**Kick-off: robot vacuum cleaner that also mops**

A household brand that sells only online wants a floor robot for flats with hard floors, rugs and pets. It should sweep, vacuum and wipe in one pass. Its buyers compare on price, and send a machine back when it arrives cracked, gets stuck under the sofa or chokes on hair.

We plan 100,000 a year. The shop price is about €180, so aim for a factory cost near €55. Processes and suppliers are open.

**Size and mass**
- At most 365 mm across in any direction, flexible sweeping parts excepted, and 88 mm high.
- At most 3.3 kg empty.

**Cleaning**
- Suction of 1,800 Pa.
- 1.3 hours on one charge at normal suction; at least 0.25 m/s.
- Room for 300 ml (0.2 kg) of dirt and 150 ml of water. Water and wet cloth together weigh up to 0.21 kg.
- Sweeps up to the skirting board when it drives along a wall.
- No puddle when it stands still.

**Getting about**
- Crosses door sills of 10 mm.
- Stops before stairs when driving forwards.
- Notices furniture at a touch of 5 N or less.
- All drives stop when it is picked up.

**Handling**
- A 50 N push by hand anywhere on top does no harm.
- Survives drops of 0.8 m in its parcel.
- The owner empties it, and clears hair from everything that turns on the floor, without tools.

**Must fit**
- The brand's existing dock: 19 V, 0.6 A, through two upward contacts 62 mm apart, 40 mm behind the robot's front edge. The dock sends a 38 kHz infrared beacon.
- IEC 60335-2-2 for household vacuum cleaners.

## Design

I start with the weights. An empty machine of about 2.9 kg, with 0.2 kg of dirt and 0.21 kg of water and cloth, makes 3.31 kg, or 32.5 N. The hand's 50 N comes on top, perhaps over a single wheel: 50 + 16 = 66 N.

**Outline and height**

The robot must turn where it stands. A square body that turns within 365 mm could only be 258 mm wide, so I take a round one of 165 mm radius, with the drive wheels on its middle line. A laser turret would help it to navigate, but 20 mm of turret on a 78 mm body makes 98 mm, over the limit, and it costs money that the price doesn't have. A gyroscope and wheel encoders must do.

From front to rear come caster, battery, centre brush, dust bin and fan, with the water tank under the fan. The bin stands directly behind the brush, so dirt has only a short throat to pass. A drawer at the rear would save the lid, but would compete with tank and exhaust for the same rim. The bin therefore lifts out upward, under a hinged lid that opens 95°, past its balance, and stays open.

**Energy and air**

28 W for 1.3 h is 36.4 Wh. Three 2.6 Ah cells in series give 28 Wh, which is too little; four give 14.4 × 2.6 = 37.4 Wh. That is only 3 % in hand, which ageing would eat, so the pack has four 3.2 Ah cells of the same size, which cost more: 14.4 × 3.2 = 46.1 Wh. The fan is a bought 18 W brushless blower rated at 1,800 Pa. It draws through bin, foam and pleated filter, with foam gaskets at the joints from the bin's inlet to the fan. A rubber flap closes the bin's inlet when the air stops.

**Wheels that follow the floor**

A 65 mm tyre at 85 rpm gives 0.29 m/s. On a rug I allow 15 % of the weight as resistance, 4.9 N, and 1.5 N for the dragging cloth. Two wheels at 0.11 N m give 2 × 0.11 / 0.0325 = 6.8 N. That takes about 1 W at each wheel, from a 3 W brushed motor through three spur stages, 48/13 × 64/13 × 39/12 = 59:1. Brushless wheel motors would cost more and bring nothing here.

Each wheel sits on an arm 54.9 mm long that swings 24°, so it drops 22 mm. The spring pulls 15.6 N at 30 mm above the pivot, which is 8.5 N at the tyre. At full drop a finger on the arm trips a switch that stops the drives. Under the 66 N load, the wheel's middle overhangs the inner bush by 9.3 mm and the bushes are about 13.9 mm apart. The inner bush carries 110 N, or 3.7 MPa on 6 × 5 mm, which sintered bronze, good for about 14 MPa, stands easily.

The caster roller is only 22 mm across and can't climb a 10 mm step, so a ramp across the nose and a skid on each side of the caster lift the front first.

**Brushes and hair**

The centre brush needs 0.045 N m at 1,200 rpm, 5.7 W, from a 9 W motor. A 5:1 toothed belt bridges the distance to the motor without a train of fast gears. The brush sweeps 39.8 mm about an axis 19 mm up, so its blades press 0.9 mm into the floor. It comes out once a snap-on guard is pulled off. Its core is an extruded profile with four dovetail slots, for two soft blades and two bristle strips.

The side brushes turn at 150 rpm with 0.04 N m, 0.6 W from 1.5 W motors, through 46:1. I choose their stages so that they use the same pinion and first gear as the wheels: one mould makes six gears per robot and another four pinions. That is for the cost target. A screw under each side brush would call for a driver, so its hub snaps on to the split end of the shaft. Two barbs stand 0.4 mm in its way and press with about 6 N each; at 45° and a friction of 0.3 it comes off at 2 × 6 × 1.3 / 0.7 = 22 N, a firm pull by hand. The barbs cost two slides in that gear's mould. When the hub is pushed on, a rib under the case's cover backs the gear on its plain web. The pinion above couldn't do that: it stands at mesh distance, and the gear would slip between its teeth.

**Water that stops**

A tank that drips by gravity goes on dripping at the dock. Instead, a 1 W air pump presses water through two duckbill valves, which close when it stops. Four pairs of magnets hold the tank, so it pulls off by hand.

**Touching furniture**

At 0.25 m/s, the most that the controller allows, the robot carries ½ × 3.31 × 0.25² = 0.10 J. The bumper has 4 mm of travel against two small springs, which together push with about 2 N at its face and so take up only 0.01 J. The springs therefore serve the sensing. A knock ends on the bumper's guide sleeves after 4 mm, and walls on the chassis back them up about 0.3 mm later. Each spring works on an arm whose flag leaves a light gate after 1.2 mm.

**Making 100,000**

Injection moulding suits nearly every piece of my own. Thermoformed covers would need their bosses, hinge troughs and snaps added afterwards. Chassis, shell and bumper are PC-ABS, mostly 3 to 3.5 mm thick, because parcels get dropped; ducts and gear pans go down to about 1.5 mm. Most walls lean 0.6° for release, and where mould halves shut on each other the edges lean 3°. Wheel housings, gear cases and hinge arms are PA6-GF30 for stiffness. Gears mix acetal and PA6. Bin and tank are clear PC, so the owner sees when they need attention. Axles and the caster's stem are turned steel; gaskets are die cut. Motors, fan, pump, cells, bearings, belt, filter and switches are bought.

**Wires, assembly and service**

The main board lies over the battery with most of its sockets along its edges. Wires are wedged into tapered combs on the brush tray, beside the bin's well and on the floor, with slack at the wheel arms and the bumper. The chassis takes its larger units from above: wheel arms, brush tray, side drives, ducts, fan and pump. Then come bumper, board and bin. The top closes with eight screws from below. Battery, brushes, guard and tank go in last from underneath, so they can be changed without opening the body.

**Check against the brief**

The model doesn't yet have two changes that this list calls for: it still has the old wheel mounts, and it lacks the ramps for narrow sills.

- Size: met, 331 mm over the rub strip and 78 mm high.
- Mass: met by estimate, 2.9 kg; to be weighed.
- Suction: the fan is rated at 1,800 Pa; at the floor, behind filter and seals, to be tested. The rating only equals the need, so if leaks or the filter take a part of it, a stronger blower must go in.
- Run time: to be tested. On paper it is 46.1 / 28 = 1.65 h, with new cells run right down, and still 1.32 h once a fifth is lost to age. At full suction, 35 W, it is 1.32 h with new cells.
- Speed: the drive reaches 0.29 m/s, but the stairs allow only 0.25 m/s, which leaves nothing in hand; to be tested together with them.
- Dirt: met as room, 52 × 169 × 39.6 mm ahead of the filter, about 340 ml. The inlet begins 13.6 mm above the bin's floor, so how full it gets in use is to be tested.
- Water: met by estimate, about 17,900 mm² × 10.4 mm less the baffles, 180 ml.
- Skirting: the bristles pass the flank by only 96.5 + 70 − 165 = 1.5 mm; to be tested. If the robot can't keep that close to a wall, the tufts must be longer.
- No puddle: to be tested.
- Sills: missed at narrow ones; wider ones to be tested, above all with the cloth on. One narrower than about 60 mm lets the caster down again before the brush guard arrives. The guard hangs 6.2 mm above the floor and its bevel is only 1.5 mm high, so a square 10 mm edge would stop it: its front needs a ramp right up to the chassis floor. A sill narrower than about 25 mm also lets the drive wheels down before the tank arrives, whose upright front begins 3 mm above the floor and needs a ramp as well.
- Stairs: to be tested. The front sensors lead the roller by 17 mm. From 0.29 m/s, stopping in that distance would take about 8 N, a friction of 0.5 if the springs alone load the tyres, with nothing left for reaction time. The controller of every machine sold therefore holds it to 0.25 m/s, where 8 N stop it in 3.31 × 0.25² / (2 × 8) = 0.013 m and leave 4 mm, or 16 ms, to react. No sensor looks down behind the wheels, so the controller keeps reversing short and to floor just crossed.
- Touch: about 2 N from the springs, plus friction; to be tested.
- Stop when lifted: a switch at each wheel arm; to be tested.
- 50 N on top, and parcel drops: to be tested.
- No tools: met for bin, centre brush, side brushes and caster roller; missed at the drive wheels, which come off only once the body is open. Whether the side brushes' snaps hold on rugs is to be tested. Before the moulds are cut, the wheels need a new mount, from which they drop out by hand: they sit 10.5 mm deep on their axles, and the wells leave them only 2.7 mm to slide.
- Dock: contacts met, 62 mm apart and 40 mm behind the front; docking to be tested.
- IEC 60335-2-2: to be tested.
- Cost: not costed; pieces, bought parts and assembly have to be added up against the €55 before moulds are ordered. The shared gears, brushed drive motors and missing turret serve it.

One more point is open: I estimate the centre of mass 8 mm ahead of the axle when empty, but 1 mm behind it with tank and bin full. The nose then rides light, and the cloth carries the tail. Steering and stair sensing must be tried in that state; should they suffer, the nose needs ballast, for which the mass limit has room.

design.py (build123d, millimetres) builds the pieces and their assembly, and ends with product, the parts list, where each made piece names the folder of its shop programs. Its other words: bodies: what moves as one, the first standing still; joins: how the copies of a body hold; joints: a tree, each at 0 in the pose drawn; stops: copies that meet at the end of a range; couples: gears, screws, belts and cables; followers: pushed along until they touch; rolls: how it runs on the floor; springs: their two ends; cables: drawn only; order: each copy with the way it comes from, and how far; show: about six seconds of the product at work; along: threaded on before the wire is fixed; bends: pressed aside as the other moves; limbs: a latch, tab or flap that bends as part of its piece; yearly: how many are made in a year; spec: the ratings, loads, sizes and flows of such a product; drives: what moves each axis; tools: tool points with their payload. Part 1 of 4:

FILE: design.py
"""Round robot vacuum and mop, 330 across and 78 high. It faces -x; its left side is -y."""
import math
from functools import cache

from build123d import *


# Mouldings and their screws
WALL = 3
THIN = 1.6
VESSEL_T = 2.4  # bin and tank
DRAFT = 0.6
SHUT_OFF = 3  # the lean of edges along which the halves of a mould shut on each other
CORNER_R, ROOT_R = 0.8, 0.4  # inside corners between walls, and at the roots of ribs
GATE_ROOM = 0.6  # left free in front of a gate, for its vestige
BOSS_D, PILOT_D, CLEAR_D = 6.4, 2.3, 3.2  # for thread-forming screws of 2.9
SMALL_BOSS_D, SMALL_PILOT_D, SMALL_CLEAR_D = 5.2, 1.7, 2.4  # for those of 2.2
PILOT_DEPTH = 9
TOWER_D, TOWER_BORE, SEAT_T = 9.6, 6.2, 2

# Body
BODY_R, HEIGHT = 165, 78
SKIRT_Z, LEAN, SHOULDER_R = 18, 3, 5
RING_R, CROWN = 158, 6  # the top is a shallow dome, CROWN higher at the centre than at the ring
PANEL_T = 2.3
RING_FRONT, RING_FRONT_R, RING_CORNER_R = 119, 270, 110
RING_W, RING_FOOT, REBATE = 4.6, 8, 1.2
DECK_SETBACK = 3.8
SHELL_END_X, BUMPER_END_X = -9, -14.5
TONGUE_X, TONGUE_R, TONGUE_Z = -30, 155, 34  # the wall that shows in the bumper's gap
INSERT_AT, INSERT_W, INSERT_TOP = -62, 49, 43.5
INSERT_FLANGE, INSERT_RIBS = 1.4, (-7.8, 7.8)  # two ribs of the chassis back its flange
VENT_Z, VENT_ROWS, VENT_RISE, VENT_STEP, VENT_COLUMNS, VENT_D = 39.5, 7, 3.2, 3.7, 23, 3.8
VENT_HALF, VENT_H, VENT_SINK = 117, 27, 0.5
KEYS, KEY_D = [(-87, -41), (-91, 0), (-87, 41)], 14
FEED_POST_X, FEED_POST_D, FEED_POST_Z = -70, 3.6, 70.2  # the top panel is gated on this post, which hangs free in a hole of the deck
SHELL_SCREWS = [(x, s * y) for x, y in ((-80, 55.5), (14, 152), (95, 119), (100, 56)) for s in (1, -1)]
SHELL_BOSS_Z = 59
SEAM = 93  # the drum's seam lies in the gap between shell and bumper

# Lid
LID_X, LID_R, LID_FRONT, LID_FRONT_R, LID_CORNER_R = 6, 131, 64, 400, 85
LID_T, LID_GAP, LID_OPEN = 2.1, 0.8, 95  # it opens past its balance, and stays open
NOTCH_X, NOTCH_R, NOTCH_BLEND = 132, 38, 10
HINGE_X, HINGE_Y, HINGE_Z, HINGE_W, PEG_D, PEG_L = -73, 67, 70, 10, 3.4, 4
NECK_R, NECK_T, NECK_FROM, STOP_REACH = 18.2, 3.6, -101, 16.6
FOOT_X, FOOT_Z, FOOT_T, LID_RIB_END = (-43, -27), 67, 3.4, -13
PEG_PLAY, HINGE_KEEPER_T, HINGE_KEEPER_SEAT, HINGE_KEEPER_SCREW = 0.15, 3.8, 2.6, 13
TROUGH_Z = HINGE_Z - PEG_D / 2 - PEG_PLAY
LATCH_X, LATCH_SIZE, LATCH_Z, LATCH_GRIP = 120, (8, 11), 60, (4.4, 9.2)
LID_BED, LID_STEP_X = (0.7, 1.6), 35  # the deck is sunk, so that the lid can be pressed 1.5 to free its latch
WELL_Z = 64  # lower edge of the collar round the bin's well

# Bumper
BUMPER_WALL, BUMPER_DROP, TRAVEL = 3.5, 0.4, 4
WINDOW_END_X, WINDOW_Z, WINDOW_CORNER_R, WINDOW_T = -39, (32, 53.5), 9, 2
WINDOW_FOOT = WINDOW_Z[0] + GATE_ROOM  # the window is gated on its lower edge
STRIP_Z, STRIP_SINK, STRIP_PROUD = (21.5, 29), 1.2, 1.2
LIP_Z, LIP_R = 12, 164.2
LIP_NOSE_Z = 14.4  # the lip rises toward the nose, to pass over a sill
EYE_X, EYE_D, EYE_CAP_T = -138, 19, 1.6
EYE_EAR_Y, EYE_EAR_Z, EYE_CONE_R = 14, 62, 3.6
BUMPER_SCREW_R, BUMPER_SCREW_AT = 153, (-33, -17.5, 17.5, 33)
GUIDE_X, GUIDE_Y, GUIDE_Z, GUIDE_W = -109, 46, 16, 14
KEEPER_X, KEEPER_PLAY = -135, 1.8  # a second sleeve, under each tongue, keeps the bumper from cocking
STRUT_AT, STRUT_D = (-21, 155.3), 7.6  # at each end of the lip a strut slides between chassis and top shell, and bears the robot when it is lifted there
SLEEVE_D, SLEEVE_H, SLEEVE_FLANGE = 6.4, 2.3, (10, 1.4)
ARC_Z, ARC_R, ARC_HALF, BOARD_T = 46.5, (148, 158.5), 52, 1.2
BEAMS = (-47, -25, 0, 25, 47)  # the infrared pairs, in degrees from straight ahead
KEY_BOARD_X, KEY_BOARD_SIZE, KEY_BOARD_Z, KEY_SCREW_Y, KEY_PAD = -89, (20, 96), 64.5, 21, (10, 9, 7.6)
ARM_AT, ARM_Z = (-128, 12), 41.1
ARM_POST_D = 8.4  # wider than the sleeve that stands on it, so that the arm's hub rests on its shoulder
BUMP_SPRING, BUMP_SPRING_X, BUMP_SPRING_Y = (6, 0.5), (-130, -115.5), 29
GATE_AT, GATE_Z, GATE_EAR, FLAG_SETBACK = (-139.5, 31), 27.5, 7, 1.35  # a gate trips after 1.2 of the bumper's travel

# Chassis, and what stands on it
FLOOR_Z, FLOOR_R, RIM_R = 10, 155.6, 164.3  # the front floor leaves the bumper 4 all round, so that it can also yaw
FLOOR_TOP = FLOOR_Z + WALL
ROOM_R, RIM_LAND = 1.2, 1.5  # rounds the feet and ceilings of the raised rooms; the rim's upright band, on which the gates are cut flush
STOP_WALLS, STOP_WALL_TOP = ((118, 143.5), (151.5, 159), (175, 185), (201, 208.5), (216.5, 242)), 44  # they take a hard knock on the bumper
NOSE_R, NOSE_Z, NOSE_HALF, SKID_Y, SKID_Z = 148.6, 14, 45, 19.7, 5  # ramps that lift the front on to a sill of 13
SIDE_EYE_PLACE = Rot(Z=-56.5) * Pos(150, 0, 24)  # the dock receiver behind the flank insert
BAY_X, BAY_Y, BAY_TOP, PLUG_BAY = (-113.8, -74.4), 34.7, 53.2, (-62, 17.5, 30)
PACK, DOOR_SCREW, DOOR_T = (37.4, 68, 36.8), (-92, 42.5), 2.4
PAD_AT, PAD_W, PAD_SPAN, PAD_T, PAD_TAB = (-126, 31), 12, 15, 0.4, (6, 5)
# Cliff sensors: radius, angle, and the side on which the screw lies. The front pair leads the caster by 17, where 13 stop
# the robot from 0.25 m/s; the side pair looks down 6 outside the hubs of the side brushes
CLIFFS = (149.4, 168.8, 90), (146, 122, -90)
CLIFF_CUP, CLIFF_WALL, CLIFF_EAR, CLIFF_Z, CLIFF_BOARD = (12.8, 8.4), 1.1, 9.6, 20.8, (-9.5, 7.4, 4.2)
CLIFF_FACE_Z, SEPTUM_T = CLIFF_Z - 7, 1.1  # the face of the TCRT5000; a black bar of the chassis parts its two windows
MAIN_X, MAIN_Y, MAIN_Z, MAIN_T, MAIN_SCREWS = (-113, -36), 48, 56, 1.6, ((-80, 43), (-58, 22))
MAIN_RESTS = (-101, 6), (-101, 30)  # clear of the sockets' pins
ROCKER_AT, ROCKER_Z, SPEAKER_AT, SPEAKER_D, SPEAKER_Z = (62, 128), 15.6, (62, -128), 23, FLOOR_TOP + 1
BIN_SWITCH_AT, BIN_SWITCH_Z, BIN_SWITCH_TILT = (75.5, -73), 33, 2.5
SWITCH_SIZE, SWITCH_PEGS, SWITCH_HOLE, SWITCH_H = (6.5, 12.8), 6.5, 2, 5.8  # Omron D2F
LEVER_AT, LEVER_FREE, LEVER_PRESSED = (-2.5, -5.1), 15, -0.9  # degrees from flat; pressed, it is 5.3 from the holes, and it switches at 6.8 +-1.5
CONNECTOR_X, CONNECTOR, CONNECTOR_Z = -67, (6.5, 11.6), (21, 35)

# Combs, whose tapered slots wedge the wires: on the brush tray, beside the bin's well, and on the floor
TRAY_COMBS, REAR_LANE, WHEEL_LANE, COMB_Z = (54, 68), -9.5, -15, (57, 68.5)
SIDE_COMBS, SIDE_LANE, SIDE_LANE_DROP = (8, 32, 70), 98.6, 10
FLOOR_COMBS, FLOOR_LANE, FLOOR_COMB_Z = (82, 98), -110, (18, 23)
REAR_SLOTS, WHEEL_SLOT, FLOOR_SLOT = {-1: (1, 1.4), 1: (1.2, 2)}, (1, 2), (1, 1.2)  # widths at the floor and at the mouth

# Caster
CASTER_X, CASTER_TRAIL, CASTER_WELL, CASTER_ROOF = -135, 6, 36.8, 31.3
ROLLER_D, ROLLER_W, ROLLER_PIN, FORK_Z, STEM_D, STEM_TOP = 22, 12, 3, 23, 4, 40
ROLLER_PIN_L, LEG_T, LEG_END_Z, JAW_T, JAW_BARB = 18, 2.6, 7, 2, 0.5

# Gears: module, teeth of the pinion, teeth of the wheel
FIRST, SECOND, THIRD, SIDE_LAST = (0.5, 13, 48), (0.5, 13, 64), (0.8, 12, 39), (0.5, 13, 44)
SHIFT, BACKLASH, GEAR_T, GEAR_L, PINION_L, PIN_D, MOTOR_SHAFT = 0.3, 0.12, 3, 7.5, 4, 2, 2
PRESS, BUSH_PRESS = 0.09, 0.07  # interference in moulded seats, and in glass-filled ones
PIN_SEAT, PIN_W, PIN_L = PIN_D - 0.02, (1, 0), 14
SPAN = {stage: stage[0] * (stage[1] + stage[2]) / 2 for stage in (FIRST, SECOND, THIRD, SIDE_LAST)}

# Wheel modules; in an arm, x runs from the pivot to the axle and z outward from the case's inner face
TYRE_D, TYRE_W, TRACK, HUB_D, LUGS = 65, 16, 230, 53, 20
AXLE_Z, DROP = TYRE_D / 2, 24
PIN_U = SPAN[FIRST], SPAN[FIRST] + SPAN[SECOND]
GATE_PIP_X = 4.6
ARM_L = PIN_U[1] + SPAN[THIRD]
CASE_Y, CASE_R, CASE_NOSE_R, CASE_H, CASE_FLOOR, COVER_T = 124.5, 19.4, 14.3, 12, 2, 1.8
CASE_EARS = [(3.4, 17.3), (20, -19.4), (ARM_L + 21, 0)]
TRUNNION_D, TRUNNION_L, STUB_D, SADDLE_Y = 28.2, 15.5, 8, 113
FIRST_W, SECOND_W, THIRD_W, THIRD_T, PINION_W, BUSH_W, BUSH_L = 4.2, 2.3, 2.5, 5, 3.6, (-2.7, 11.4), 5
AXLE_D, AXLE_END_D, AXLE_W, AXLE_FLAT, AXLE_PLAY = 6, 4, (-13.5, 15.9), 2.3, 0.04
CLIP_GROOVE = (3.2, 0.7)  # for DIN 6799 clips
WHEEL_MOTOR, MOTOR_HOLES = (24.4, 31), 17
WELL_X, WELL_Y, HOUSING_TOP, HOUSING_T = (-40, 36.8), (102.5, 144.7), 55.5, 1.8
NOTCH_Y = CASE_Y - 1.1, WELL_Y[1] - 3
HOUSING_SCREWS = [(-73.5, SADDLE_Y), (-38, 147.6), (40, 125)]
SADDLE_R = 156.4  # the outer bearing's corner is cut back to this radius, clear of the bumper
WHEEL_SPRING, SPRING_Y, SPRING_Z, HOOK_U, HOOK_T, SPRING_POST_X = (8.6, 1), 134.5, 62.5, -1, 3.8, 29
DROP_SWITCH_AT, FINGER_T = (-34.1, 122.5), 4

# Side brushes. The gear case is drawn for the right side, about the brush's axis
SIDE_AT, SIDE_POSE = (-97, 96.5), 220.5
TUFT_R, TUFT_ROOT, TUFT_TIP, HUB_ARM_R, HUB_Z = 70, (5, 1.9), (10, 1), 27, (4, 9.9)
SIDE_PINS = [(s * SPAN[FIRST] / 2, -math.sqrt(SPAN[SIDE_LAST] ** 2 - SPAN[FIRST] ** 2 / 4)) for s in (1, -1)]
SIDE_MOTOR_AT, SIDE_MOTOR = (0, SIDE_PINS[0][1] - SPAN[FIRST] * math.sqrt(3) / 2), (32, 19.5)
SIDE_Z, SIDE_GEAR_Z, SIDE_PIN_Z, SIDE_TUBE_D, SIDE_SHAFT_D, SIDE_SQUARE = (26, 42), (27.8, 31.7), 25.5, 11, 8, 5.2
SIDE_EARS, SIDE_FEET, SIDE_FOOT_Z = [(20.3, -21), (-20.3, -21), (0, 15)], [(6, -25), (-6, -25)], 19

# Centre brush
BRUSH_X, BRUSH_D, BRUSH_HALF, CORE_D, CORE_BORE, CORE_SLOT = -25, 39.8, 66.5, 20, 8, (3, 6)
CORE_STOCK, CORE_SEAT_L = 0.6, 10  # the bore is extruded undersize, and broached to a seat at each end
SPIGOT_GRIP, SPIGOT_L = 6, 8  # the ends' spigots: their straight part, and their length with the lead-in
BRUSH_Z, BRUSH_POSE = 19, 45  # the floor bends blades and bristles by 0.9
FELT_T, FELT_SQUEEZE = 2.5, 0.1
TRAY_R, TRAY_Y, TRAY_T, CAP_BOX = 20.3, 70.5, 2, (14.4, -91.5, 26.2)
BRUSH_SHIFT = 7  # the brush moves so far to the left to leave its socket
IDLE_Y = -TRAY_Y - BRUSH_SHIFT
TRAY_WALL_Y = IDLE_Y - TRAY_T - 1.5, TRAY_Y + THIN + 0.1  # the ends of the tray's share of the bin's well
THROAT_Y, THROAT_Z, THROAT_X = 44, (38, 52), -31
TRAY_SCREWS, TRAY_END_SCREWS = ((-49.3, 56), (-0.7, 56)), [(-0.5, 16), (BRUSH_X, 43.8)]
BRUSH_MOTOR_AT, BRUSH_MOTOR, BRUSH_MOTOR_HOLES = (-58.3, 36.9), (27.7, 38), 16  # placed for a belt of 82 teeth
BRUSH_MOTOR_BOSS = 10, 2.5  # the bearing boss of an RS-385
BELT_PITCH, PULLEY_TEETH, BELT_T, BELT_W, BELT_AT, BELT_CASE_H = 1.5, (10, 50), 0.65, 3.5, 7.1, 11.4
PULLEY_D = [n * BELT_PITCH / math.pi - 0.46 for n in PULLEY_TEETH]
PULLEY_PRESS = 0.03  # the motor pulley's rim is thin, and the shaft's knurl carries the torque
BELT_SCREWS, DRIVE_SQUARE = [(-43.5, 29), (-37, 38.5), (-55, 21)], 5.3
GUARD_X, GUARD_Y, GUARD_Z, GUARD_MOUTH, GUARD_LIP_X = (-55, 5), (-96, 92), 6.2, 17, -5.4
GUARD_PEGS, GUARD_PEG_D, GUARD_LIP_GAP = [(-50.7, 25), (-50.7, -25)], 3, 0.1
LATCHES, LATCH_TOP = [(x, s * 36) for x in (-51, 1) for s in (1, -1)], 18

# Bin, filters and fan
BIN_X, BIN_Y, BIN_Z = (-1, 72), 87, (22, 64)
BIN_MID, BIN_LIFT = sum(BIN_X) / 2, 200  # it is lifted clear before its lid is opened
SEAL_T, SEAL_GAP = 1.5, 1  # foam under the bin's lid and the fan duct, free and squeezed
BIN_LID_Z = BIN_Z[1] + SEAL_GAP
BIN_HINGE, KNUCKLE_R, KNUCKLE_W, KNUCKLE_X, BIN_OPEN = (BIN_Y + 3.3, BIN_Z[1]), 2.7, 4, 16, 265
BIN_EAR_X = KNUCKLE_X + KNUCKLE_W + 0.2
BIN_STOP_Y, BIN_STOP_W, BIN_STOP_Z = 56, 40, 70.6  # the lid folds right back, until a rib on it lies on the bin's end wall
BIN_CATCH_Z, BIN_CATCH_W, LOOP_W, LOOP_T, LOOP_TAB, LOOP_OPEN = 52, 6, 14, 1.5, (2.4, 5), 6
BIN_RIM_Z, BIN_RIB_X, BIN_RIB_Z = 57, 47, 52  # a rim and a rib keep the lid flat on its gasket
FLAP_T, FLAP_LAP, FLAP_TOP, FLAP_OPEN = 0.5, 3, 56.8, 70
TUB_X, TUB_Y, TUB_WALL, TUB_TOP = (-2.8, 72.7), 93.2, 2.6, WELL_Z - 0.3  # the inside of the bin's well
TUB_GUIDES, TUB_GUIDE_Y, BIN_REST_Y, BIN_PLAY = (9, 62), 63, 72, 0.15
OUTLET_Y, OUTLET_Z, GASKET_T, GASKET_W = 42, (28, 57), 3, 4
FILTER_X, FILTER_Y, FILTER_H, FOAM_T = (53.5, 67.3), 46.5, 39, 3
HANDLE_X, HANDLE_Z, HANDLE_REACH = (15, 56), 70.2, 32
FAN_X, FAN_D, FAN_Z, FAN_INLET, FAN_EAR_R, FAN_EARS_AT, FAN_EAR_Z = 120, 68, (34.4, 54), 26, 38, (60, 125, 235), 44
SPOUT_X, SPOUT_Y, SPOUT_Z = (128, 150), -42, (36, 52)
PLENUM_X, PLENUM_Y, PLENUM_TOP, TUNNEL_TOP = (73.6, 85), 49, TUB_TOP, 33
HOOD_CORNER, HOOD_R, HOOD_TOP = (118, -36.3), 161, 56
DUCT_SCREWS, HOOD_SCREWS, CUP_Z = [(79.5, 52), (79.5, -52)], [(115, -60), (115, -86)], 29

# Water
TANK_X, TANK_Y, TANK_R, TANK_Z = 42, 108, 146, (3, 18.2)
RECESS_Z = TANK_Z[1] + 0.1
RECESS_TOP = RECESS_Z + WALL
DUCT_Z = RECESS_TOP + SEAL_GAP
MAGNETS, MAGNET = [(57, 97), (57, -97), (128, 47), (128, -47)], (8, 2)
AIR_PORT, FILLER_AT, FILLER_D, DRIPS, VALVE_D = (112, 74), (95, -25), 14, [(62, 45), (62, -45)], 5.6
VALVE_NECK, VALVE_FLANGE, WELD_RIDGE = 3.6, 0.6, (1, 0.3)
TANK_MID = 95
PUMP_AT, PUMP_Z, PUMP_SCREW, HOSE, HOSE_BEND = (88, 74), 34, (99, 90), (5, 3), 8
TAPE_T, CLOTH_T = 1, 3  # the cloth is 1 thicker than its room, so the tail rides on it with about 3 N while the sprung wheels follow the floor

# Sockets on the boards
SIDES = {"left": -1, "right": 1}
FRONT_ROW, REAR_ROW = MAIN_X[0] + 4, MAIN_X[1] - 4.5
SOCKETS = {
    "bumper": (FRONT_ROW, 0), "dock": (FRONT_ROW + 6, 0), "keys": (-69, 10), "receiver": (-49, -26), "battery": (-60.5, -43), "brush": (-60, 43),
    **{name: (REAR_ROW, y) for name, y in (("speaker", -18.5), ("bin", -11), ("fan", -1.5), ("pump", 8.5), ("rocker", 17.5))},
    **{f"{side} {name}": (x, s * y) for side, s in SIDES.items() for name, x, y in (
        ("gate", FRONT_ROW, 11.5), ("front cliff", FRONT_ROW, 20.5), ("side cliff", FRONT_ROW, 30), ("side brush", FRONT_ROW, 40), ("drop", REAR_ROW, 26), ("wheel", REAR_ROW, 37.5))},
}
KEY_PLUG, BUMPER_PLUG, CLIFF_PLUG = (-83, 10), (-144.2, 0), (-6.6, 0)


def rad(degrees):
    return math.radians(degrees)


def polar(r, degrees, about=(0, 0)):
    return about[0] + r * math.cos(rad(degrees)), about[1] + r * math.sin(rad(degrees))


def lean(height, draft=DRAFT):
    """How far a drafted wall draws in over that height."""
    return height * math.tan(rad(draft))


def both(*points):
    """The points, and their mirror images on the other side of the robot."""
    return [(x, s * y) for x, y in points for s in (1, -1)]


def dome(x, y=0):
    """Height of the top at that place."""
    return HEIGHT - CROWN * (x * x + y * y) / RING_R**2


def flank(z):
    """Radius of the side wall at that height."""
    return BODY_R - (z - SKIRT_Z) * math.tan(rad(LEAN))


def rect(x0, x1, y0, y1, r=0):
    with BuildSketch() as s:
        with Locations(((x0 + x1) / 2, (y0 + y1) / 2)):
            if r:
                RectangleRounded(abs(x1 - x0), abs(y1 - y0), r)
            else:
                Rectangle(abs(x1 - x0), abs(y1 - y0))
    return s.sketch


def pad(at, length, width, r=0, turn=0):
    """A rectangle about a point."""
    return Pos(*at) * Rot(Z=turn) * rect(-length / 2, length / 2, -width / 2, width / 2, r)


def discs(points, d):
    with BuildSketch() as s:
        with Locations(*points):
            Circle(d / 2)
    return s.sketch


def polygon(*corners):
    with BuildSketch() as s:
        Polygon(*corners, align=None)
    return s.sketch


def slot(a, b, width):
    with BuildSketch() as s:
        with Locations(((a[0] + b[0]) / 2, (a[1] + b[1]) / 2)):
            SlotCenterToCenter(math.dist(a, b), width, rotation=math.degrees(math.atan2(b[1] - a[1], b[0] - a[0])))
    return s.sketch


def hull(circles, grow=0):
    """A band drawn tight round circles (x, y, r), which are listed anticlockwise."""
    ring = [(x, y, r + grow) for x, y, r in circles]
    ways = [math.degrees(math.atan2(b[1] - a[1], b[0] - a[0]) - math.acos((a[2] - b[2]) / math.dist(a[:2], b[:2]))) for a, b in zip(ring, ring[1:] + ring[:1])]
    with BuildSketch() as s:
        with BuildLine():
            for a, b, come, go in zip(ring, ring[1:] + ring[:1], ways[-1:] + ways[:-1], ways):
                CenterArc(a[:2], a[2], come, (go - come) % 360)
                Line(polar(a[2], go, a), polar(b[2], go, b))
        make_face()
    return s.sketch


def sector(r0, r1, start, end):
    with BuildSketch() as s:
        with BuildLine():
            CenterArc((0, 0), r0, start, end - start)
            CenterArc((0, 0), r1, start, end - start)
            for a in (start, end):
                Line(polar(r0, a), polar(r1, a))
        make_face()
    return s.sketch


def prisms(outlines, z0, z1, draft=DRAFT, on=Plane.XY, r=0):
    """Solids that have the outlines at z0 and draw in by the draft toward z1, where their edges are rounded with r."""
    faces = [f for s in (outlines if isinstance(outlines, list) else [outlines]) for f in s.faces()]
    faces = [f if f.normal_at().Z > 0 else -f for f in faces]
    rise = (0, 0, abs(z1 - z0))
    solids = [Solid.extrude_taper(f, rise, draft) if draft else Solid.extrude(f, rise) for f in faces]
    if r:
        solids = [s.fillet(r, max(s.faces(), key=lambda f: abs(f.center().Z)).edges()) for s in solids]
    return [on.offset(z0) * (s if (s.center().Z > 0) == (z1 > z0) else s.mirror(Plane.XY)) for s in solids]


def boss(outlines, z0, z1, draft=DRAFT, on=Plane.XY, r=0):
    """Feature: extrudes the sketches from z0 to z1, with draft; r rounds its end."""
    add(prisms(outlines, z0, z1, draft, on, r))


def pocket(outlines, z0, z1, draft=DRAFT, on=Plane.XY, r=0):
    """Feature: cuts the sketches from their mouth at z0 to their floor at z1, with draft; r rounds the floor's corners."""
    add(prisms(outlines, z0, z1, draft, on, r), mode=Mode.SUBTRACT)


def inside_corners(builder):
    """The edges at which two faces of the part meet in a notch."""
    solid, normals = builder.part.solid(), {}
    for face in solid.faces():
        for edge in face.edges():
            normals.setdefault(edge, []).append(face.normal_at(edge @ 0.5))
    return ShapeList(edge for edge, n in normals.items() if n[0].get_angle(n[-1]) > 30 and solid.is_inside(edge @ 0.5 + (n[0] - n[-1]) * 0.05))


def holes(points, d, z0, z1, on=Plane.XY):
    """Feature: plain cored holes."""
    pocket(discs(points, d), z0, z1, 0, on)


def seats(points, d, z0, z1, lead=0.3):
    """Feature: holes that take a pin, bush or bearing, with a lead-in at their mouth z0."""
    down = math.copysign(lead, z1 - z0)
    add([Pos(*at) * turned((0, z0), (d / 2 + lead, z0), (d / 2, z0 + down), (d / 2, z1), (0, z1)) for at in points], mode=Mode.SUBTRACT)


def pilots(points, d, z0, z1, on=Plane.XY):
    """Feature: drafted holes for thread-forming screws, from their mouth at z0; d is their mean size."""
    pocket(discs(points, d + lean(abs(z1 - z0))), z0, z1, DRAFT, on)


def turned(*corners, arc=360):
    """A profile (r, z) revolved about z."""
    with BuildPart() as p:
        revolve(Plane.XZ * polygon(*corners), Axis.Z, arc)
    return p.part


ALONG_X, ALONG_Y = Plane.YZ, Plane.XZ  # sketches on them are (y, z) and (x, z); heights run along +x and -y


@cache
def cap(depth):
    """All that lies more than depth below the top."""
    reach = BODY_R + 10
    with BuildPart() as p:
        with BuildSketch(Plane.XZ):
            with BuildLine():
                TangentArc((0, HEIGHT - depth), (reach, dome(reach) - depth), tangent=(1, 0))
                Polyline((reach, dome(reach) - depth), (reach, 0), (0, 0), (0, HEIGHT - depth))
            make_face()
        revolve(axis=Axis.Z)
    return p.part


@cache
def skin(inset=0, depth=PANEL_T, bottom=SKIRT_Z):
    """The body's drum, its side wall inset and its top depth below the dome."""
    reach = BODY_R + 10
    with BuildPart() as p:
        with BuildSketch(Plane.XZ) as s:
            with BuildLine():
                TangentArc((0, HEIGHT - depth), (reach, dome(reach) - depth), tangent=(1, 0))
                Polyline((reach, dome(reach) - depth), (reach, bottom), (0, bottom), (0, HEIGHT - depth))
            make_face()
            Polygon((0, 0), (flank(0) - inset, 0), (flank(2 * HEIGHT) - inset, 2 * HEIGHT), (0, 2 * HEIGHT), align=None, mode=Mode.INTERSECT)
            fillet(max(s.vertices(), key=lambda v: v.X + v.Y), SHOULDER_R - inset)
        revolve(axis=Axis.Z)
    return p.part.rotate(Axis.Z, -SEAM)


def band(inset0, inset1, z0, z1, flare=0):
    """A ring of the side wall between two depths; its edges open outward by flare."""
    return turned((flank(z0) - inset1, z0 + flare), (flank(z0) - inset0, z0 - flare), (flank(z1) - inset0, z1 + flare), (flank(z1) - inset1, z1 - flare)).rotate(Axis.Z, -SEAM)


def egg(x, r, front, front_r, corner_r, inset=0):
    """A circle about (x, 0) that is flattened in front by a wider arc."""
    with BuildSketch() as s:
        with Locations((x, 0)):
            Circle(r - inset)
        with Locations((front_r - front, 0)):
            Circle(front_r - inset, mode=Mode.INTERSECT)
        fillet([v for v in s.vertices() if abs(v.Y) > 1], corner_r - inset)
    return s.sketch


def ring_line(inset=0):
    return egg(0, RING_R, RING_FRONT, RING_FRONT_R, RING_CORNER_R, inset)


def lid_line(inset=0):
    return egg(LID_X, LID_R, LID_FRONT, LID_FRONT_R, LID_CORNER_R, inset)


def layer(outline, top, bottom):
    """The slice of the dome between two depths, within an outline."""
    with BuildPart() as p:
        extrude(Pos(Z=SHELL_BOSS_Z) * outline, HEIGHT, dir=(0, 0, 1))
        add(cap(top), mode=Mode.INTERSECT)
        add(cap(bottom), mode=Mode.SUBTRACT)
    return p.part


def under_deck(points, d, z, pilot, depth=PANEL_T + WALL / 2):
    """Feature: screw bosses that hang from the dome down to z."""
    tops = [(at, dome(*at) - depth) for at in points]
    add([s for at, top in tops for s in prisms(discs([at], d + 2 * lean(top - z)), top, z)])
    add([s for at, top in tops for s in prisms(discs([at], pilot + lean(top - z)), z, top - 0.3)], mode=Mode.SUBTRACT)


def posts(points, base, top, d=BOSS_D, pilot=PILOT_D):
    """Feature: screw posts that stand on a floor whose underside is at base; tall ones are cored from below."""
    depth = min(PILOT_DEPTH, top - base - 1)
    boss(discs(points, d + 2 * lean(top - base)), base + 1, top)
    pilots(points, pilot, top, top - depth)
    if top - depth - base > 5:
        pocket(discs(points, d - 3.2 + 2 * lean(top - base)), base, top - depth - 1.5)


def towers(points, base, top):
    """Feature: hollow towers, up which a screw goes to its seat."""
    boss(discs(points, TOWER_D + 2 * lean(top - base)), base + 1, top)
    pocket(discs(points, TOWER_BORE + 2 * lean(top - base)), base, top - SEAT_T)
    holes(points, CLEAR_D, top - SEAT_T, top)


def wire_slot(at, heights, widths):
    """The section of a comb's slot."""
    return polygon(*[(at + s * w / 2, z) for s, k in ((-1, 0), (1, 0), (1, 1), (-1, 1)) for w, z in [(widths[k], heights[k] + 0.1 * k)]])


def teeth(module, count, shift):
    """A spur gear's outline, 20 degrees, with a tooth on +x."""
    pressure, pitch_r = rad(20), module * count / 2
    base, tip, root = pitch_r * math.cos(pressure), pitch_r + module * (1 + shift), pitch_r - module * (1.25 - shift)

    def half(r):
        roll = math.acos(min(base / r, 1))
        thick = math.pi / 2 + 2 * shift * math.tan(pressure) - BACKLASH
        return math.degrees(thick / count + math.tan(pressure) - pressure - math.tan(roll) + roll)

    radii = root, (root + tip) / 2, tip
    edges = []
    for a in (360 * k / count for k in range(count)):
        rising, falling = [polar(r, a - half(r)) for r in radii], [polar(r, a + half(r)) for r in radii[::-1]]
        edges += [Edge.make_three_point_arc(*rising), Edge.make_line(rising[-1], falling[0]), Edge.make_three_point_arc(*falling)]
        edges.append(Edge.make_line(falling[-1], polar(root, a + 360 / count - half(root))))
    return Face(Wire(edges))


def meshed(phase, toward, driver, follower):
    """The angle of a gear that meshes with one at phase, and lies in the direction toward from it."""
    return toward + 180 + 180 / follower - (phase - toward) * driver / follower


def mirrored(part, plane=Plane.XZ):
    with BuildPart() as p:
        add(mirror(part, plane, mode=Mode.PRIVATE))
    return p.part


# ---------------------------------------------------------------- Top shell, ring, panel and lid
def vent_holes():
    """Staggered rows of exhaust holes, as (y, z); the outer rows are shorter, so that the patch ends round."""
    spots = []
    for row in range(-(VENT_ROWS // 2), VENT_ROWS // 2 + 1):
        count = VENT_COLUMNS + 1 - (2, 1, 2, 3)[abs(row)] + 2 * (row == 0)
        z = VENT_Z + row * VENT_RISE
        spots += [(flank(z) * math.sin(rad((k - (count - 1) / 2) * VENT_STEP)), z) for k in range(count)]
    return spots


def insert_notch(play=0):
    """The notch for the flank insert, drawn at the rear of the body."""
    half = INSERT_W / 2 - play
    with BuildSketch() as s:
        Polygon((-half - 0.6, SKIRT_Z - 1), (half + 0.6, SKIRT_Z - 1), (half, INSERT_TOP - play), (-half, INSERT_TOP - play), align=None)
        fillet(s.vertices().group_by(Axis.Y)[-1], 1.5)
    return prisms(s.sketch, BODY_R - 12, BODY_R + 1, 0, ALONG_X)[0]


def hinge_slots():
    return sides(HINGE_X + STOP_REACH, LID_RIB_END + 2, HINGE_Y - HINGE_W / 2 - 0.4, HINGE_Y + HINGE_W / 2 + 0.4)


def spoke_rooms():
    """The pockets in which the hinge arms' spokes swing; their sloping roof is the open lid's stop."""
    roof = Rot(Z=NECK_FROM + LID_OPEN) * (rect(0, 30, -20, NECK_T / 2) + rect(-10, 0, -20, 1)) + discs([(0, 0)], NECK_T + 2 * PEG_PLAY)
    with BuildPart() as p:
        boss(sides(HINGE_X - 2.6, HINGE_X + STOP_REACH + 1, HINGE_Y - HINGE_W / 2 - 0.4, HINGE_Y + HINGE_W / 2 + 0.4), TROUGH_Z, HEIGHT)
        add(prisms(Pos(HINGE_X, HINGE_Z) * roof, -100, 100, 0, ALONG_Y), mode=Mode.INTERSECT)
    return p.part


def hinge_keeper_screws():
    return both(*[(HINGE_X, HINGE_Y + s * HINGE_KEEPER_SCREW) for s in (1, -1)])


def bin_opening(grow=0):
    return rect(TUB_X[0] - grow, TUB_X[1] + 0.6 + grow, -TUB_Y - 0.6 - grow, TUB_Y + 0.6 + grow, 2 + grow)


def make_top_shell():
    deck = PANEL_T + WALL
    with BuildPart() as p:
        add(skin())
        add(skin(WALL, deck, SKIRT_Z - 1), mode=Mode.SUBTRACT)
        add(layer(lid_line(-WALL) & rect(LID_STEP_X - WALL, 200, -200, 200), deck - 1, deck + LID_BED[1]))
        # The front half is only a deck, set back for the bumper
        with BuildPart(mode=Mode.SUBTRACT):
            boss(rect(-200, SHELL_END_X, -200, 200), HEIGHT, 0)
            pocket(ring_line(DECK_SETBACK) + (discs([(0, 0)], 2 * TONGUE_R) & rect(TONGUE_X, 0, -200, 200)), SHELL_BOSS_Z + 5, HEIGHT, 0)
        # Set-back walls behind the bumper's gaps
        sweep_to = math.degrees(math.asin(-TONGUE_X / TONGUE_R)) - 0.2
        for side in (1, -1):
            boss(sector(TONGUE_R - 2.3, TONGUE_R - 0.1, *sorted((side * 88, side * (90 + sweep_to)))), dome(TONGUE_R) - deck + 1, TONGUE_Z)
        add(insert_notch().rotate(Axis.Z, INSERT_AT), mode=Mode.SUBTRACT)
        # Exhaust patch
        with BuildPart(mode=Mode.SUBTRACT):
            boss(pad((0, VENT_Z), 2 * VENT_HALF, VENT_H, VENT_H / 2 - 2), 100, BODY_R + 5, 0, ALONG_X)
            add(skin(VENT_SINK), mode=Mode.SUBTRACT)
        holes(vent_holes(), VENT_D, 100, BODY_R + 5, ALONG_X)
        # The bin's collar, the latch's socket, and the hinges' troughs, stops and bosses hang under the deck
        with BuildPart():
            boss(bin_opening(THIN), HEIGHT, WELL_Z)
            boss(pad((LATCH_X, 0), LATCH_SIZE[0] + 4, LATCH_SIZE[1] + 4, 2), HEIGHT, LATCH_Z + LATCH_GRIP[0])
            boss([pad(at, PEG_D + 4, HINGE_W + 2 * PEG_L + 4.4, 1) for at in both((HINGE_X, HINGE_Y))], HEIGHT, TROUGH_Z)
            boss(sides(HINGE_X, HINGE_X + STOP_REACH + 5, HINGE_Y - HINGE_W / 2 - 2.2, HINGE_Y + HINGE_W / 2 + 2.2), HEIGHT, TROUGH_Z)
            boss(discs(hinge_keeper_screws(), SMALL_BOSS_D + 0.2), HEIGHT, TROUGH_Z)
            add(cap(PANEL_T + WALL / 2), mode=Mode.INTERSECT)
        pocket(bin_opening(), HEIGHT, SHELL_BOSS_Z)
        add(layer(lid_line(-LID_GAP / 2), 0, PANEL_T + LID_BED[0]), mode=Mode.SUBTRACT)
        add(layer(lid_line(-LID_GAP / 4) & rect(LID_STEP_X, 200, -200, 200), 0, PANEL_T + LID_BED[1]), mode=Mode.SUBTRACT)
        pocket(pad((LATCH_X, 0), LATCH_SIZE[0] + 2.4, LATCH_SIZE[1] + 2.4), HEIGHT, LATCH_Z + LATCH_GRIP[1])
        pocket(pad((LATCH_X, 0), LATCH_SIZE[0] + 0.3, LATCH_SIZE[1] + 0.3), LATCH_Z + LATCH_GRIP[0], HEIGHT)
        pocket(hinge_slots(), HEIGHT, SHELL_BOSS_Z)
        add(spoke_rooms(), mode=Mode.SUBTRACT)
        holes(hinge_keeper_screws(), SMALL_PILOT_D, TROUGH_Z, HEIGHT)
        trough = slot((HINGE_X, HINGE_Z), (HINGE_X, TROUGH_Z - 1), PEG_D + 2 * PEG_PLAY)
        for y in (HINGE_Y, -HINGE_Y):
            pocket(trough, y - HINGE_W / 2 - PEG_L - 0.4, y + HINGE_W / 2 + PEG_L + 0.4, 0, ALONG_Y)
        holes(KEYS, KEY_PAD[0] + 2, SHELL_BOSS_Z, HEIGHT)
        holes([(FEED_POST_X, 0)], 5, SHELL_BOSS_Z, HEIGHT)
        under_deck(SHELL_SCREWS[:6], BOSS_D, SHELL_BOSS_Z, PILOT_D)
        under_deck(SHELL_SCREWS[6:], BOSS_D, SHELL_BOSS_Z, PILOT_D, PANEL_T + LID_BED[1] + WALL / 2)
        under_deck(both((KEY_BOARD_X, KEY_SCREW_Y)), SMALL_BOSS_D, KEY_BOARD_Z + BOARD_T, SMALL_PILOT_D)
    return p.part


def make_trim_ring():
    with BuildPart() as p:
        add(layer(ring_line() - ring_line(RING_FOOT), 0, PANEL_T))
        add(layer(ring_line(RING_W), -1, REBATE), mode=Mode.SUBTRACT)
        add(layer(ring_line(-1) - ring_line(1.4), -1, 0.9), mode=Mode.SUBTRACT)
    return p.part


def make_top_panel():
    with BuildPart() as p:
        add(layer(ring_line(RING_W + 0.2) - lid_line(-LID_GAP), 0, PANEL_T))
        add(layer(ring_line() - ring_line(RING_FOOT + 0.3), REBATE, PANEL_T + 1), mode=Mode.SUBTRACT)
        # A ring round each key guides the finger
        add(layer(discs(KEYS, KEY_D) - discs(KEYS, KEY_D - 2.4), -1, 0.6), mode=Mode.SUBTRACT)
        # Lands for the key pads
        for at in KEYS:
            boss(discs([at], KEY_PAD[0] + 1), dome(*at) - 1.2, KEY_BOARD_Z + BOARD_T + KEY_PAD[2], 0)
        boss(discs([(FEED_POST_X, 0)], FEED_POST_D), dome(FEED_POST_X) - 1.2, FEED_POST_Z)
    return p.part


def make_lid():
    with BuildSketch() as outline:
        add(lid_line())
        add(discs([(NOTCH_X + NOTCH_R, 0)], 2 * NOTCH_R), mode=Mode.SUBTRACT)
        fillet([v for v in outline.vertices() if v.X > NOTCH_X + 1], NOTCH_BLEND)
    with BuildPart() as p:
        add(layer(outline.sketch, 0, LID_T))
        # The front edge is relieved underneath, to swing past the panel
        add(layer(rect(-100, -20, -150, 150) - lid_line(1.4), LID_T / 2, LID_T + 1), mode=Mode.SUBTRACT)
        # Two bosses on a rib for each hinge arm, and the striker for the push latch
        rib_root = dome(FOOT_X[0], HINGE_Y) - 1.4
        with BuildPart():
            boss(sides(FOOT_X[0], LID_RIB_END, HINGE_Y - 0.65, HINGE_Y + 0.65), rib_root, FOOT_Z + 0.3)
            add(prisms(polygon((HINGE_X, FOOT_Z), (FOOT_X[1] + 2, FOOT_Z), (LID_RIB_END, rib_root), (HINGE_X, HEIGHT)), -100, 100, 0, ALONG_Y), mode=Mode.INTERSECT)
        under_deck(both(*[(x, HINGE_Y) for x in FOOT_X]), SMALL_BOSS_D, FOOT_Z, SMALL_PILOT_D, 1.4)
        tip, root = LATCH_Z + 6, dome(LATCH_X) - 1
        arrow = [(0.8, tip), (1.9, tip + 1.3), (1.9, tip + 1.8), (1.2, tip + 1.8), (1.3, root)]
        boss(polygon(*arrow, *[(-y, z) for y, z in arrow[::-1]]), LATCH_X - 1.8, LATCH_X + 1.8, 0, ALONG_X)
    return p.part


def make_hinge_arm():
    """About the hinge, which is z; x points to the rear and y up."""
    # The gooseneck and its foot
    foot_top, screws = FOOT_Z - HINGE_Z, [(x - HINGE_X, 0) for x in FOOT_X]
    with BuildPart() as p:
        with BuildSketch() as s:
            add(sector(NECK_R, NECK_R + NECK_T, NECK_FROM, 9))
            add(slot((0, 0), polar(NECK_R + NECK_T / 2, NECK_FROM), NECK_T))
            add(rect(NECK_R + 1, screws[1][0] + 3.5, foot_top - FOOT_T, foot_top))
        for side in (1, -1):
            boss(s.sketch, 0, side * HINGE_W / 2, 0.7)
            boss(discs([(0, 0)], PEG_D + 2 * lean(HINGE_W / 2)), 0, side * (HINGE_W / 2 + PEG_L))
        holes(screws, SMALL_CLEAR_D, -foot_top, FOOT_T - foot_top, ALONG_Y)
    return p.part


def make_hinge_keeper():
    """About the hinge's middle; the spoke hangs in its notch."""
    # It is screwed under the deck, and shuts both pegs of an arm into their troughs
    screws, half = both((0, HINGE_KEEPER_SCREW)), HINGE_W / 2 + 0.4
    with BuildPart() as p:
        with BuildSketch() as s:
            add([slot(*screws, SMALL_BOSS_D + 1.4), rect(-9.6, 0, -half - 2.5, half + 2.5, 1.5)])
            add(rect(-6, 6, -half, half, 0.8), mode=Mode.SUBTRACT)
        boss(s.sketch, HINGE_KEEPER_T, 0)
        holes(screws, SMALL_CLEAR_D, 0, HINGE_KEEPER_T)
        holes(screws, 4.5, 0, HINGE_KEEPER_T - HINGE_KEEPER_SEAT)
    return p.part


def make_push_latch():
    # A flange and two barbs grip the deck; its jaws and its slider, which gives 1.5 to let go, are part of its case
    half, catch = LATCH_SIZE[1] / 2, LATCH_GRIP[0] - 0.05
    with BuildPart() as p:
        boss(pad((0, 0), *LATCH_SIZE), 0, 10, 0)
        boss(pad((0, 0), LATCH_SIZE[0] + 2, LATCH_SIZE[1] + 2), LATCH_GRIP[1], 10, 0)
        boss([polygon((s * half, 0.8), (s * (half + 0.7), catch), (s * half, catch)) for s in (1, -1)], -2, 2, 0, ALONG_X)
        pocket(pad((0, 0), 4.6, 4.8), 10, 6, 0)
    return p.part


def make_flank_insert():
    """Drawn at the rear of the body, and turned to its place."""
    with BuildPart() as p:
        add(band(0.3, WALL + 0.2, SKIRT_Z, HEIGHT))
        add(insert_notch(0.15), mode=Mode.INTERSECT)
        # Its flange is taped behind the shell's wall
        with BuildPart():
            add(band(WALL + 0.1, WALL + INSERT_FLANGE, SKIRT_Z + 3.4, INSERT_TOP + 3))
            add(prisms(pad((0, VENT_Z), INSERT_W + 6, 60), 100, BODY_R, 0, ALONG_X), mode=Mode.INTERSECT)
    return p.part


# ---------------------------------------------------------------- Bumper
def front_band(inset0, inset1, heights, corner_r, play=0, flare=0.06):
    """A band round the bumper's front, which ends at WINDOW_END_X with a round upper corner."""
    z0, z1 = heights[0] + play, heights[1] - play
    with BuildSketch() as side:
        add(rect(-200, WINDOW_END_X - play, z0 - 1, z1 + flare + 0.05))
        fillet(side.vertices().group_by(Axis.X)[-1].sort_by(Axis.Y)[-1], corner_r)
    with BuildPart() as p:
        add(band(inset0, inset1, z0, z1, flare))
        add(prisms(side.sketch, -200, 200, 0, ALONG_Y), mode=Mode.INTERSECT)
    return p.part


def bumper_screws():
    return [polar(BUMPER_SCREW_R, 180 + a) for a in BUMPER_SCREW_AT]


def sensor_slots():
    # The openings behind the window through which the infrared pairs look
    middles = [(flank(ARC_Z) - BUMPER_WALL) * math.sin(rad(a)) for a in BEAMS]
    with BuildPart() as p:
        add(band(0, BUMPER_WALL + 1, ARC_Z, WINDOW_Z[1] - 1.3, 0.06))
        add(Compound(prisms([rect(y - 9, y + 9, 0, HEIGHT) for y in middles], -170, -90, DRAFT, ALONG_X)), mode=Mode.INTERSECT)
    return p.part


def make_bumper_shell():
    top = PANEL_T + BUMPER_DROP
    with BuildPart() as p:
        add(skin(0, top))
        add(skin(BUMPER_WALL, top + WALL, SKIRT_Z - 1), mode=Mode.SUBTRACT)
        pocket(rect(BUMPER_END_X, 200, -200, 200), HEIGHT, 0)
        pocket(ring_line(-0.4), SHELL_BOSS_Z, HEIGHT, 0)
        add(front_band(-1, WINDOW_T, WINDOW_Z, WINDOW_CORNER_R), mode=Mode.SUBTRACT)
        add(front_band(-STRIP_PROUD, STRIP_SINK, STRIP_Z, 0.5), mode=Mode.SUBTRACT)
        add(sensor_slots(), mode=Mode.SUBTRACT)
        holes([(EYE_X, 0)], EYE_D - 0.4, SHELL_BOSS_Z, HEIGHT)
        under_deck(bumper_screws(), BOSS_D, ARC_Z + BOARD_T, PILOT_D, top + 1.3)
        under_deck(both((EYE_X, EYE_EAR_Y)), SMALL_BOSS_D, EYE_EAR_Z, SMALL_PILOT_D, top + 1.3)
    return p.part


def make_bumper_window():
    with BuildPart() as p:
        add(front_band(0, WINDOW_T, (WINDOW_FOOT - 0.2, WINDOW_Z[1]), WINDOW_CORNER_R, 0.2))
    return p.part


def make_rub_strip():
    with BuildPart() as p:
        add(front_band(-STRIP_PROUD, STRIP_SINK, STRIP_Z, 0.5))
        crown = turned((0, STRIP_Z[0] - 1), (BODY_R - 0.6, STRIP_Z[0] - 1), (BODY_R + 0.8, STRIP_Z[0] + 2), (BODY_R + 0.5, STRIP_Z[1] - 2), (BODY_R - 1.2, STRIP_Z[1] + 1), (0, STRIP_Z[1] + 1))
        add(crown, mode=Mode.INTERSECT)
    return p.part


def make_bumper_lip():
    inner = BODY_R - BUMPER_WALL
    with BuildPart() as p:
        add(turned((inner - 1.4, LIP_Z), (LIP_R - 0.8, LIP_Z), (LIP_R, SKIRT_Z - 1.4), (LIP_R, SKIRT_Z),
                   (inner - 0.2, SKIRT_Z), (inner - 0.4, SKIRT_Z + 3), (inner - 1.6, SKIRT_Z + 3), (inner - 1.7, SKIRT_Z)))
        pocket(rect(BUMPER_END_X, 200, -200, 200), HEIGHT, 0)
        pocket(polygon((-30, 0), (-30, LIP_Z), (-170, LIP_NOSE_Z), (-170, 0)), -200, 200, 0, ALONG_Y)
        # Ears with screw towers, and two slotted tongues
        plates = [slot(polar(BUMPER_SCREW_R, 180 + a), polar(inner - 5.4, 180 + a), TOWER_D + 2.4) for a in BUMPER_SCREW_AT]
        plates += [slot((-150, y), (GUIDE_X + 1, y), GUIDE_W) for y in (GUIDE_Y, -GUIDE_Y)]
        boss(plates, GUIDE_Z, SKIRT_Z, 0)
        pocket([slot((GUIDE_X - TRAVEL + 0.15, y), (GUIDE_X - 0.15, y), SLEEVE_D + 0.3) for y in (GUIDE_Y, -GUIDE_Y)], GUIDE_Z, SKIRT_Z, 0)
        # Two ribs stiffen each tongue, from its tower to where the sleeve's flange slides
        rib_end = GUIDE_X - TRAVEL - SLEEVE_FLANGE[0] / 2 - 0.5
        ribs = [r for dy in (-2.2, 2.2) for r in sides(KEEPER_X - 9, rib_end, GUIDE_Y + dy - 0.6, GUIDE_Y + dy + 0.6)]
        boss([discs(both((KEEPER_X, GUIDE_Y)), BOSS_D), *ribs], SKIRT_Z, GUIDE_Z + 6.5)
        holes(both((KEEPER_X, GUIDE_Y)), PILOT_D, GUIDE_Z, GUIDE_Z + 6.5)
        towers(bumper_screws(), GUIDE_Z, ARC_Z)
        # A hollow strut on a tab at each end
        strut_x, strut_y = STRUT_AT
        boss(sides(strut_x - 5, strut_x + 5, strut_y - STRUT_D / 2 - 0.1, inner - 1), GUIDE_Z, SKIRT_Z, 0)
        boss(discs(both(STRUT_AT), STRUT_D), SKIRT_Z, TONGUE_Z - 0.3)
        pocket(discs(both(STRUT_AT), STRUT_D - 2 * THIN), GUIDE_Z, TONGUE_Z - 0.3 - THIN)
    return p.part


def make_receiver_lens():
    top, r = HEIGHT - EYE_CAP_T, EYE_D / 2 - 0.35
    with BuildPart() as p:
        boss(slot((0, -EYE_EAR_Y), (0, EYE_EAR_Y), 7) + discs([(0, 0)], EYE_D + 2), EYE_EAR_Z - THIN, EYE_EAR_Z, 0)
        boss(discs([(0, 0)], 2 * r), EYE_EAR_Z, top)
        # Hollow, with a hole in its roof for the cap's cone
        add(turned((0, EYE_EAR_Z - THIN), (r - 1.5, EYE_EAR_Z - THIN), (r - 1.8, top - 1.5), (0, top - 1.5)), mode=Mode.SUBTRACT)
        holes([(0, 0)], 2 * EYE_CONE_R + 0.2, top - 1.5, top)
        holes(both((0, EYE_EAR_Y)), SMALL_CLEAR_D, EYE_EAR_Z - THIN, EYE_EAR_Z)
    return p.part


def make_receiver_cap():
    with BuildPart() as p:
        Cylinder(EYE_D / 2, EYE_CAP_T, align=(Align.CENTER, Align.CENTER, Align.MIN))
        chamfer(p.edges().sort_by(Axis.Z)[-1], 0.4)
        # A mirror cone of 45 degrees turns the dock's level beam straight down on to the receiver
        add(turned((0, 0.3 - EYE_CONE_R), (0.3, 0.3 - EYE_CONE_R), (EYE_CONE_R, 0), (0, 0)))
    return p.part

def make_sleeve():
    # Guides a bumper tongue, pivots a bumper arm, or takes a wheel spring's hook
    with BuildPart() as p:
        boss(discs([(0, 0)], SLEEVE_D), 0, SLEEVE_H, 0)
        boss(discs([(0, 0)], SLEEVE_FLANGE[0]), SLEEVE_H, SLEEVE_H + SLEEVE_FLANGE[1], 0)
        holes([(0, 0)], CLEAR_D, 0, 5)
    return p.part


def make_right_bumper_arm():
    # About its pivot, the middle of its plate at z = 0
    pad_x = bumper_screws()[1][0] + TOWER_D / 2 + lean(ARC_Z - ARM_Z) - ARM_AT[0]
    reach, seat_x, seat_y = GUIDE_Y - ARM_AT[1], BUMP_SPRING_X[0] - ARM_AT[0], BUMP_SPRING_Y - ARM_AT[1]
    flag = (GATE_AT[0] + FLAG_SETBACK - ARM_AT[0], GATE_AT[1] - 0.6 - ARM_AT[1])
    with BuildPart() as p:
        with BuildSketch() as s:
            Polygon((-4.4, -1), (4, 2), (seat_x, seat_y - 4), (seat_x, seat_y + 4), (pad_x + 4, reach + 5), (pad_x, reach + 5), (pad_x, flag[1] - 2), align=None)
            Circle(5.2)
        boss(s.sketch, -1, 1, 0)
        holes([(0, 0)], SLEEVE_D + 0.2, -1, 1)
        for side in (1, -1):
            boss(rect(seat_x - THIN, seat_x, seat_y - 3.6, seat_y + 3.6), 0, side * 3, 0)
        boss(discs([(seat_y, 0)], 3.6), seat_x, seat_x + 3, 3, ALONG_X)
        boss(pad(flag, 4, THIN), -1, GATE_Z + 6 - ARM_Z)
    return p.part


def make_left_bumper_arm():
    return mirrored(make_right_bumper_arm())


def coil(outer, wire, length):
    with BuildPart() as p:
        boss(discs([(0, 0)], outer), 0, length, 0)
        holes([(0, 0)], outer - 2 * wire, 0, length)
    return p.part


def make_bumper_spring():
    return coil(*BUMP_SPRING, BUMP_SPRING_X[1] - BUMP_SPRING_X[0])


def make_side_receiver():
    # An infrared receiver in a holder, which looks along +x
    with BuildPart() as p:
        boss(pad((0, 0), 6.4, 8), 0, 11, 0)
        boss(discs([(0, 7)], 4.6), 3.2, 4.8, 25, ALONG_X)
        boss(slot((-GATE_EAR, 0), (-3, 0), 5), 0, THIN, 0)
        holes([(-GATE_EAR, 0)], SMALL_CLEAR_D, 0, THIN)
    return p.part


def make_light_gate():
    with BuildPart() as p:
        boss(pad((0, 0), 6.4, 12), 0, 11, 0)
        pocket(pad((0, 0), 8, 4.4), 11, 3, 0)
        boss(slot((-GATE_EAR, 0), (-3, 0), 5), 0, THIN, 0)
        holes([(-GATE_EAR, 0)], SMALL_CLEAR_D, 0, THIN)
    return p.part


# ---------------------------------------------------------------- Chassis
def tank_line(grow=0):
    with BuildSketch() as s:
        Circle(TANK_R + grow)
        add(rect(TANK_X - grow, 200, -TANK_Y - grow, TANK_Y + grow), mode=Mode.INTERSECT)
        fillet([v for v in s.vertices() if abs(v.Y) > 1], 12 + grow)
    return s.sketch


def bay_line(grow=0):
    return rect(BAY_X[0] - grow, BAY_X[1] + grow, -BAY_Y - grow, BAY_Y + grow, 1.7 + grow)


def plug_bay_line(grow=0):
    return rect(BAY_X[1] - 4, PLUG_BAY[0] + grow, -PLUG_BAY[1] - grow, PLUG_BAY[1] + grow, 1.7 + grow)


def door_ears(grow=0):
    return [slot((x, y), (x, y * 0.8), 11 + 2 * grow) for x, y in both(DOOR_SCREW)]


def cliff_places():
    """Each cliff sensor's middle, and the way in which its screw lies."""
    return [Location(polar(r, s * a), s * (a + ear)) for r, a, ear in CLIFFS for s in (1, -1)]


def gate_places():
    """The left and the right light gate, their ears toward the rear."""
    return [Location((GATE_AT[0], s * GATE_AT[1], GATE_Z), 180) for s in SIDES.values()]


def bin_switch_place():
    """It leans back, so that the bin meets only the tip of its lever."""
    return Pos(*BIN_SWITCH_AT, BIN_SWITCH_Z) * Rot(Y=BIN_SWITCH_TILT) * Rot(X=-90)


def side_places():
    """The right and the left side drive."""
    return Location(SIDE_AT, 0), Location((SIDE_AT[0], -SIDE_AT[1]), 180)


def placed(places, points):
    return [tuple((place * Pos(*at)).position)[:2] for place in places for at in points]


def fan_ears():
    return [polar(FAN_EAR_R, a, (FAN_X, 0)) for a in FAN_EARS_AT]


def switch_pegs(at):
    return [(at[0] + SWITCH_SIZE[0] / 2 - 1.5, at[1] + s * SWITCH_PEGS / 2) for s in (1, -1)]


def sides(x0, x1, y0, y1, r=0):
    """A rectangle on the right, and its like on the left."""
    return [rect(x0, x1, s * y0, s * y1, r) for s in (1, -1)]


def keeper_slots(d):
    return [slot(at, (KEEPER_X + TRAVEL, at[1]), d + KEEPER_PLAY) for at in both((KEEPER_X, GUIDE_Y))]


def nose(*corners):
    """A profile (r, z) swept round the front of the floor."""
    return turned(*corners, arc=2 * NOSE_HALF).rotate(Axis.Z, 180 - NOSE_HALF)


def nose_ramp(*corners):
    """The like, with ends that lean."""
    span = polygon((0, 0), *[polar(4 * BODY_R, 180 + a) for a in (-NOSE_HALF, NOSE_HALF)])
    return turned(*corners) & prisms(span, FLOOR_Z, SKIRT_Z, SHUT_OFF)[0]


def cliff_windows():
    """The openings for the cliff lenses, each with its bar across."""
    with BuildPart() as p:
        boss(pad((0, 0), CLIFF_CUP[0] + 0.4, CLIFF_CUP[1] + 0.4, 1.4), GUIDE_Z, FLOOR_Z)
        pocket(pad((0, 0), SEPTUM_T, 20), FLOOR_Z, CLIFF_FACE_Z - 0.1, 0)
    return [place * p.part for place in cliff_places()]


def outer_saddle(y0, y1):
    """The wall that holds a wheel arm's outer bearing, on the right."""
    return rect(-ARM_L - 6.5, WELL_X[0] + 3, y0, y1) & discs([(0, 0)], 2 * SADDLE_R)


def raised_room(outlines, top):
    """Feature: walls that stand on the floor, with a rounded foot."""
    floor = discs([(0, 0)], 3 * BODY_R)
    with BuildPart() as room:
        boss(floor, FLOOR_Z, FLOOR_TOP, 0)
        boss(outlines, FLOOR_TOP, top)
        fillet(inside_corners(room), ROOM_R)
        pocket(floor, FLOOR_Z, FLOOR_TOP, 0)
    add(room.part)


def tub_walls():
    """The chassis' share of the bin's well; the brush tray closes its front, and the fan duct its rear."""
    (x0, x1), y = TUB_X, TUB_Y + TUB_WALL
    with BuildPart() as p:
        raised_room(rect(x0 - TUB_WALL, x1 + TUB_WALL - 0.3, -y, y, 2) - rect(x0, x1, -TUB_Y, TUB_Y, 1.4), TUB_TOP)
        pocket(rect(x0 - 5, x0 + 5, TRAY_WALL_Y[0] - 0.3, TRAY_WALL_Y[1] + 0.2) + rect(x1 - 5, x1 + 5, -PLENUM_Y - 0.3, PLENUM_Y + 0.3), FLOOR_TOP, TUB_TOP, -DRAFT)
    return p.part
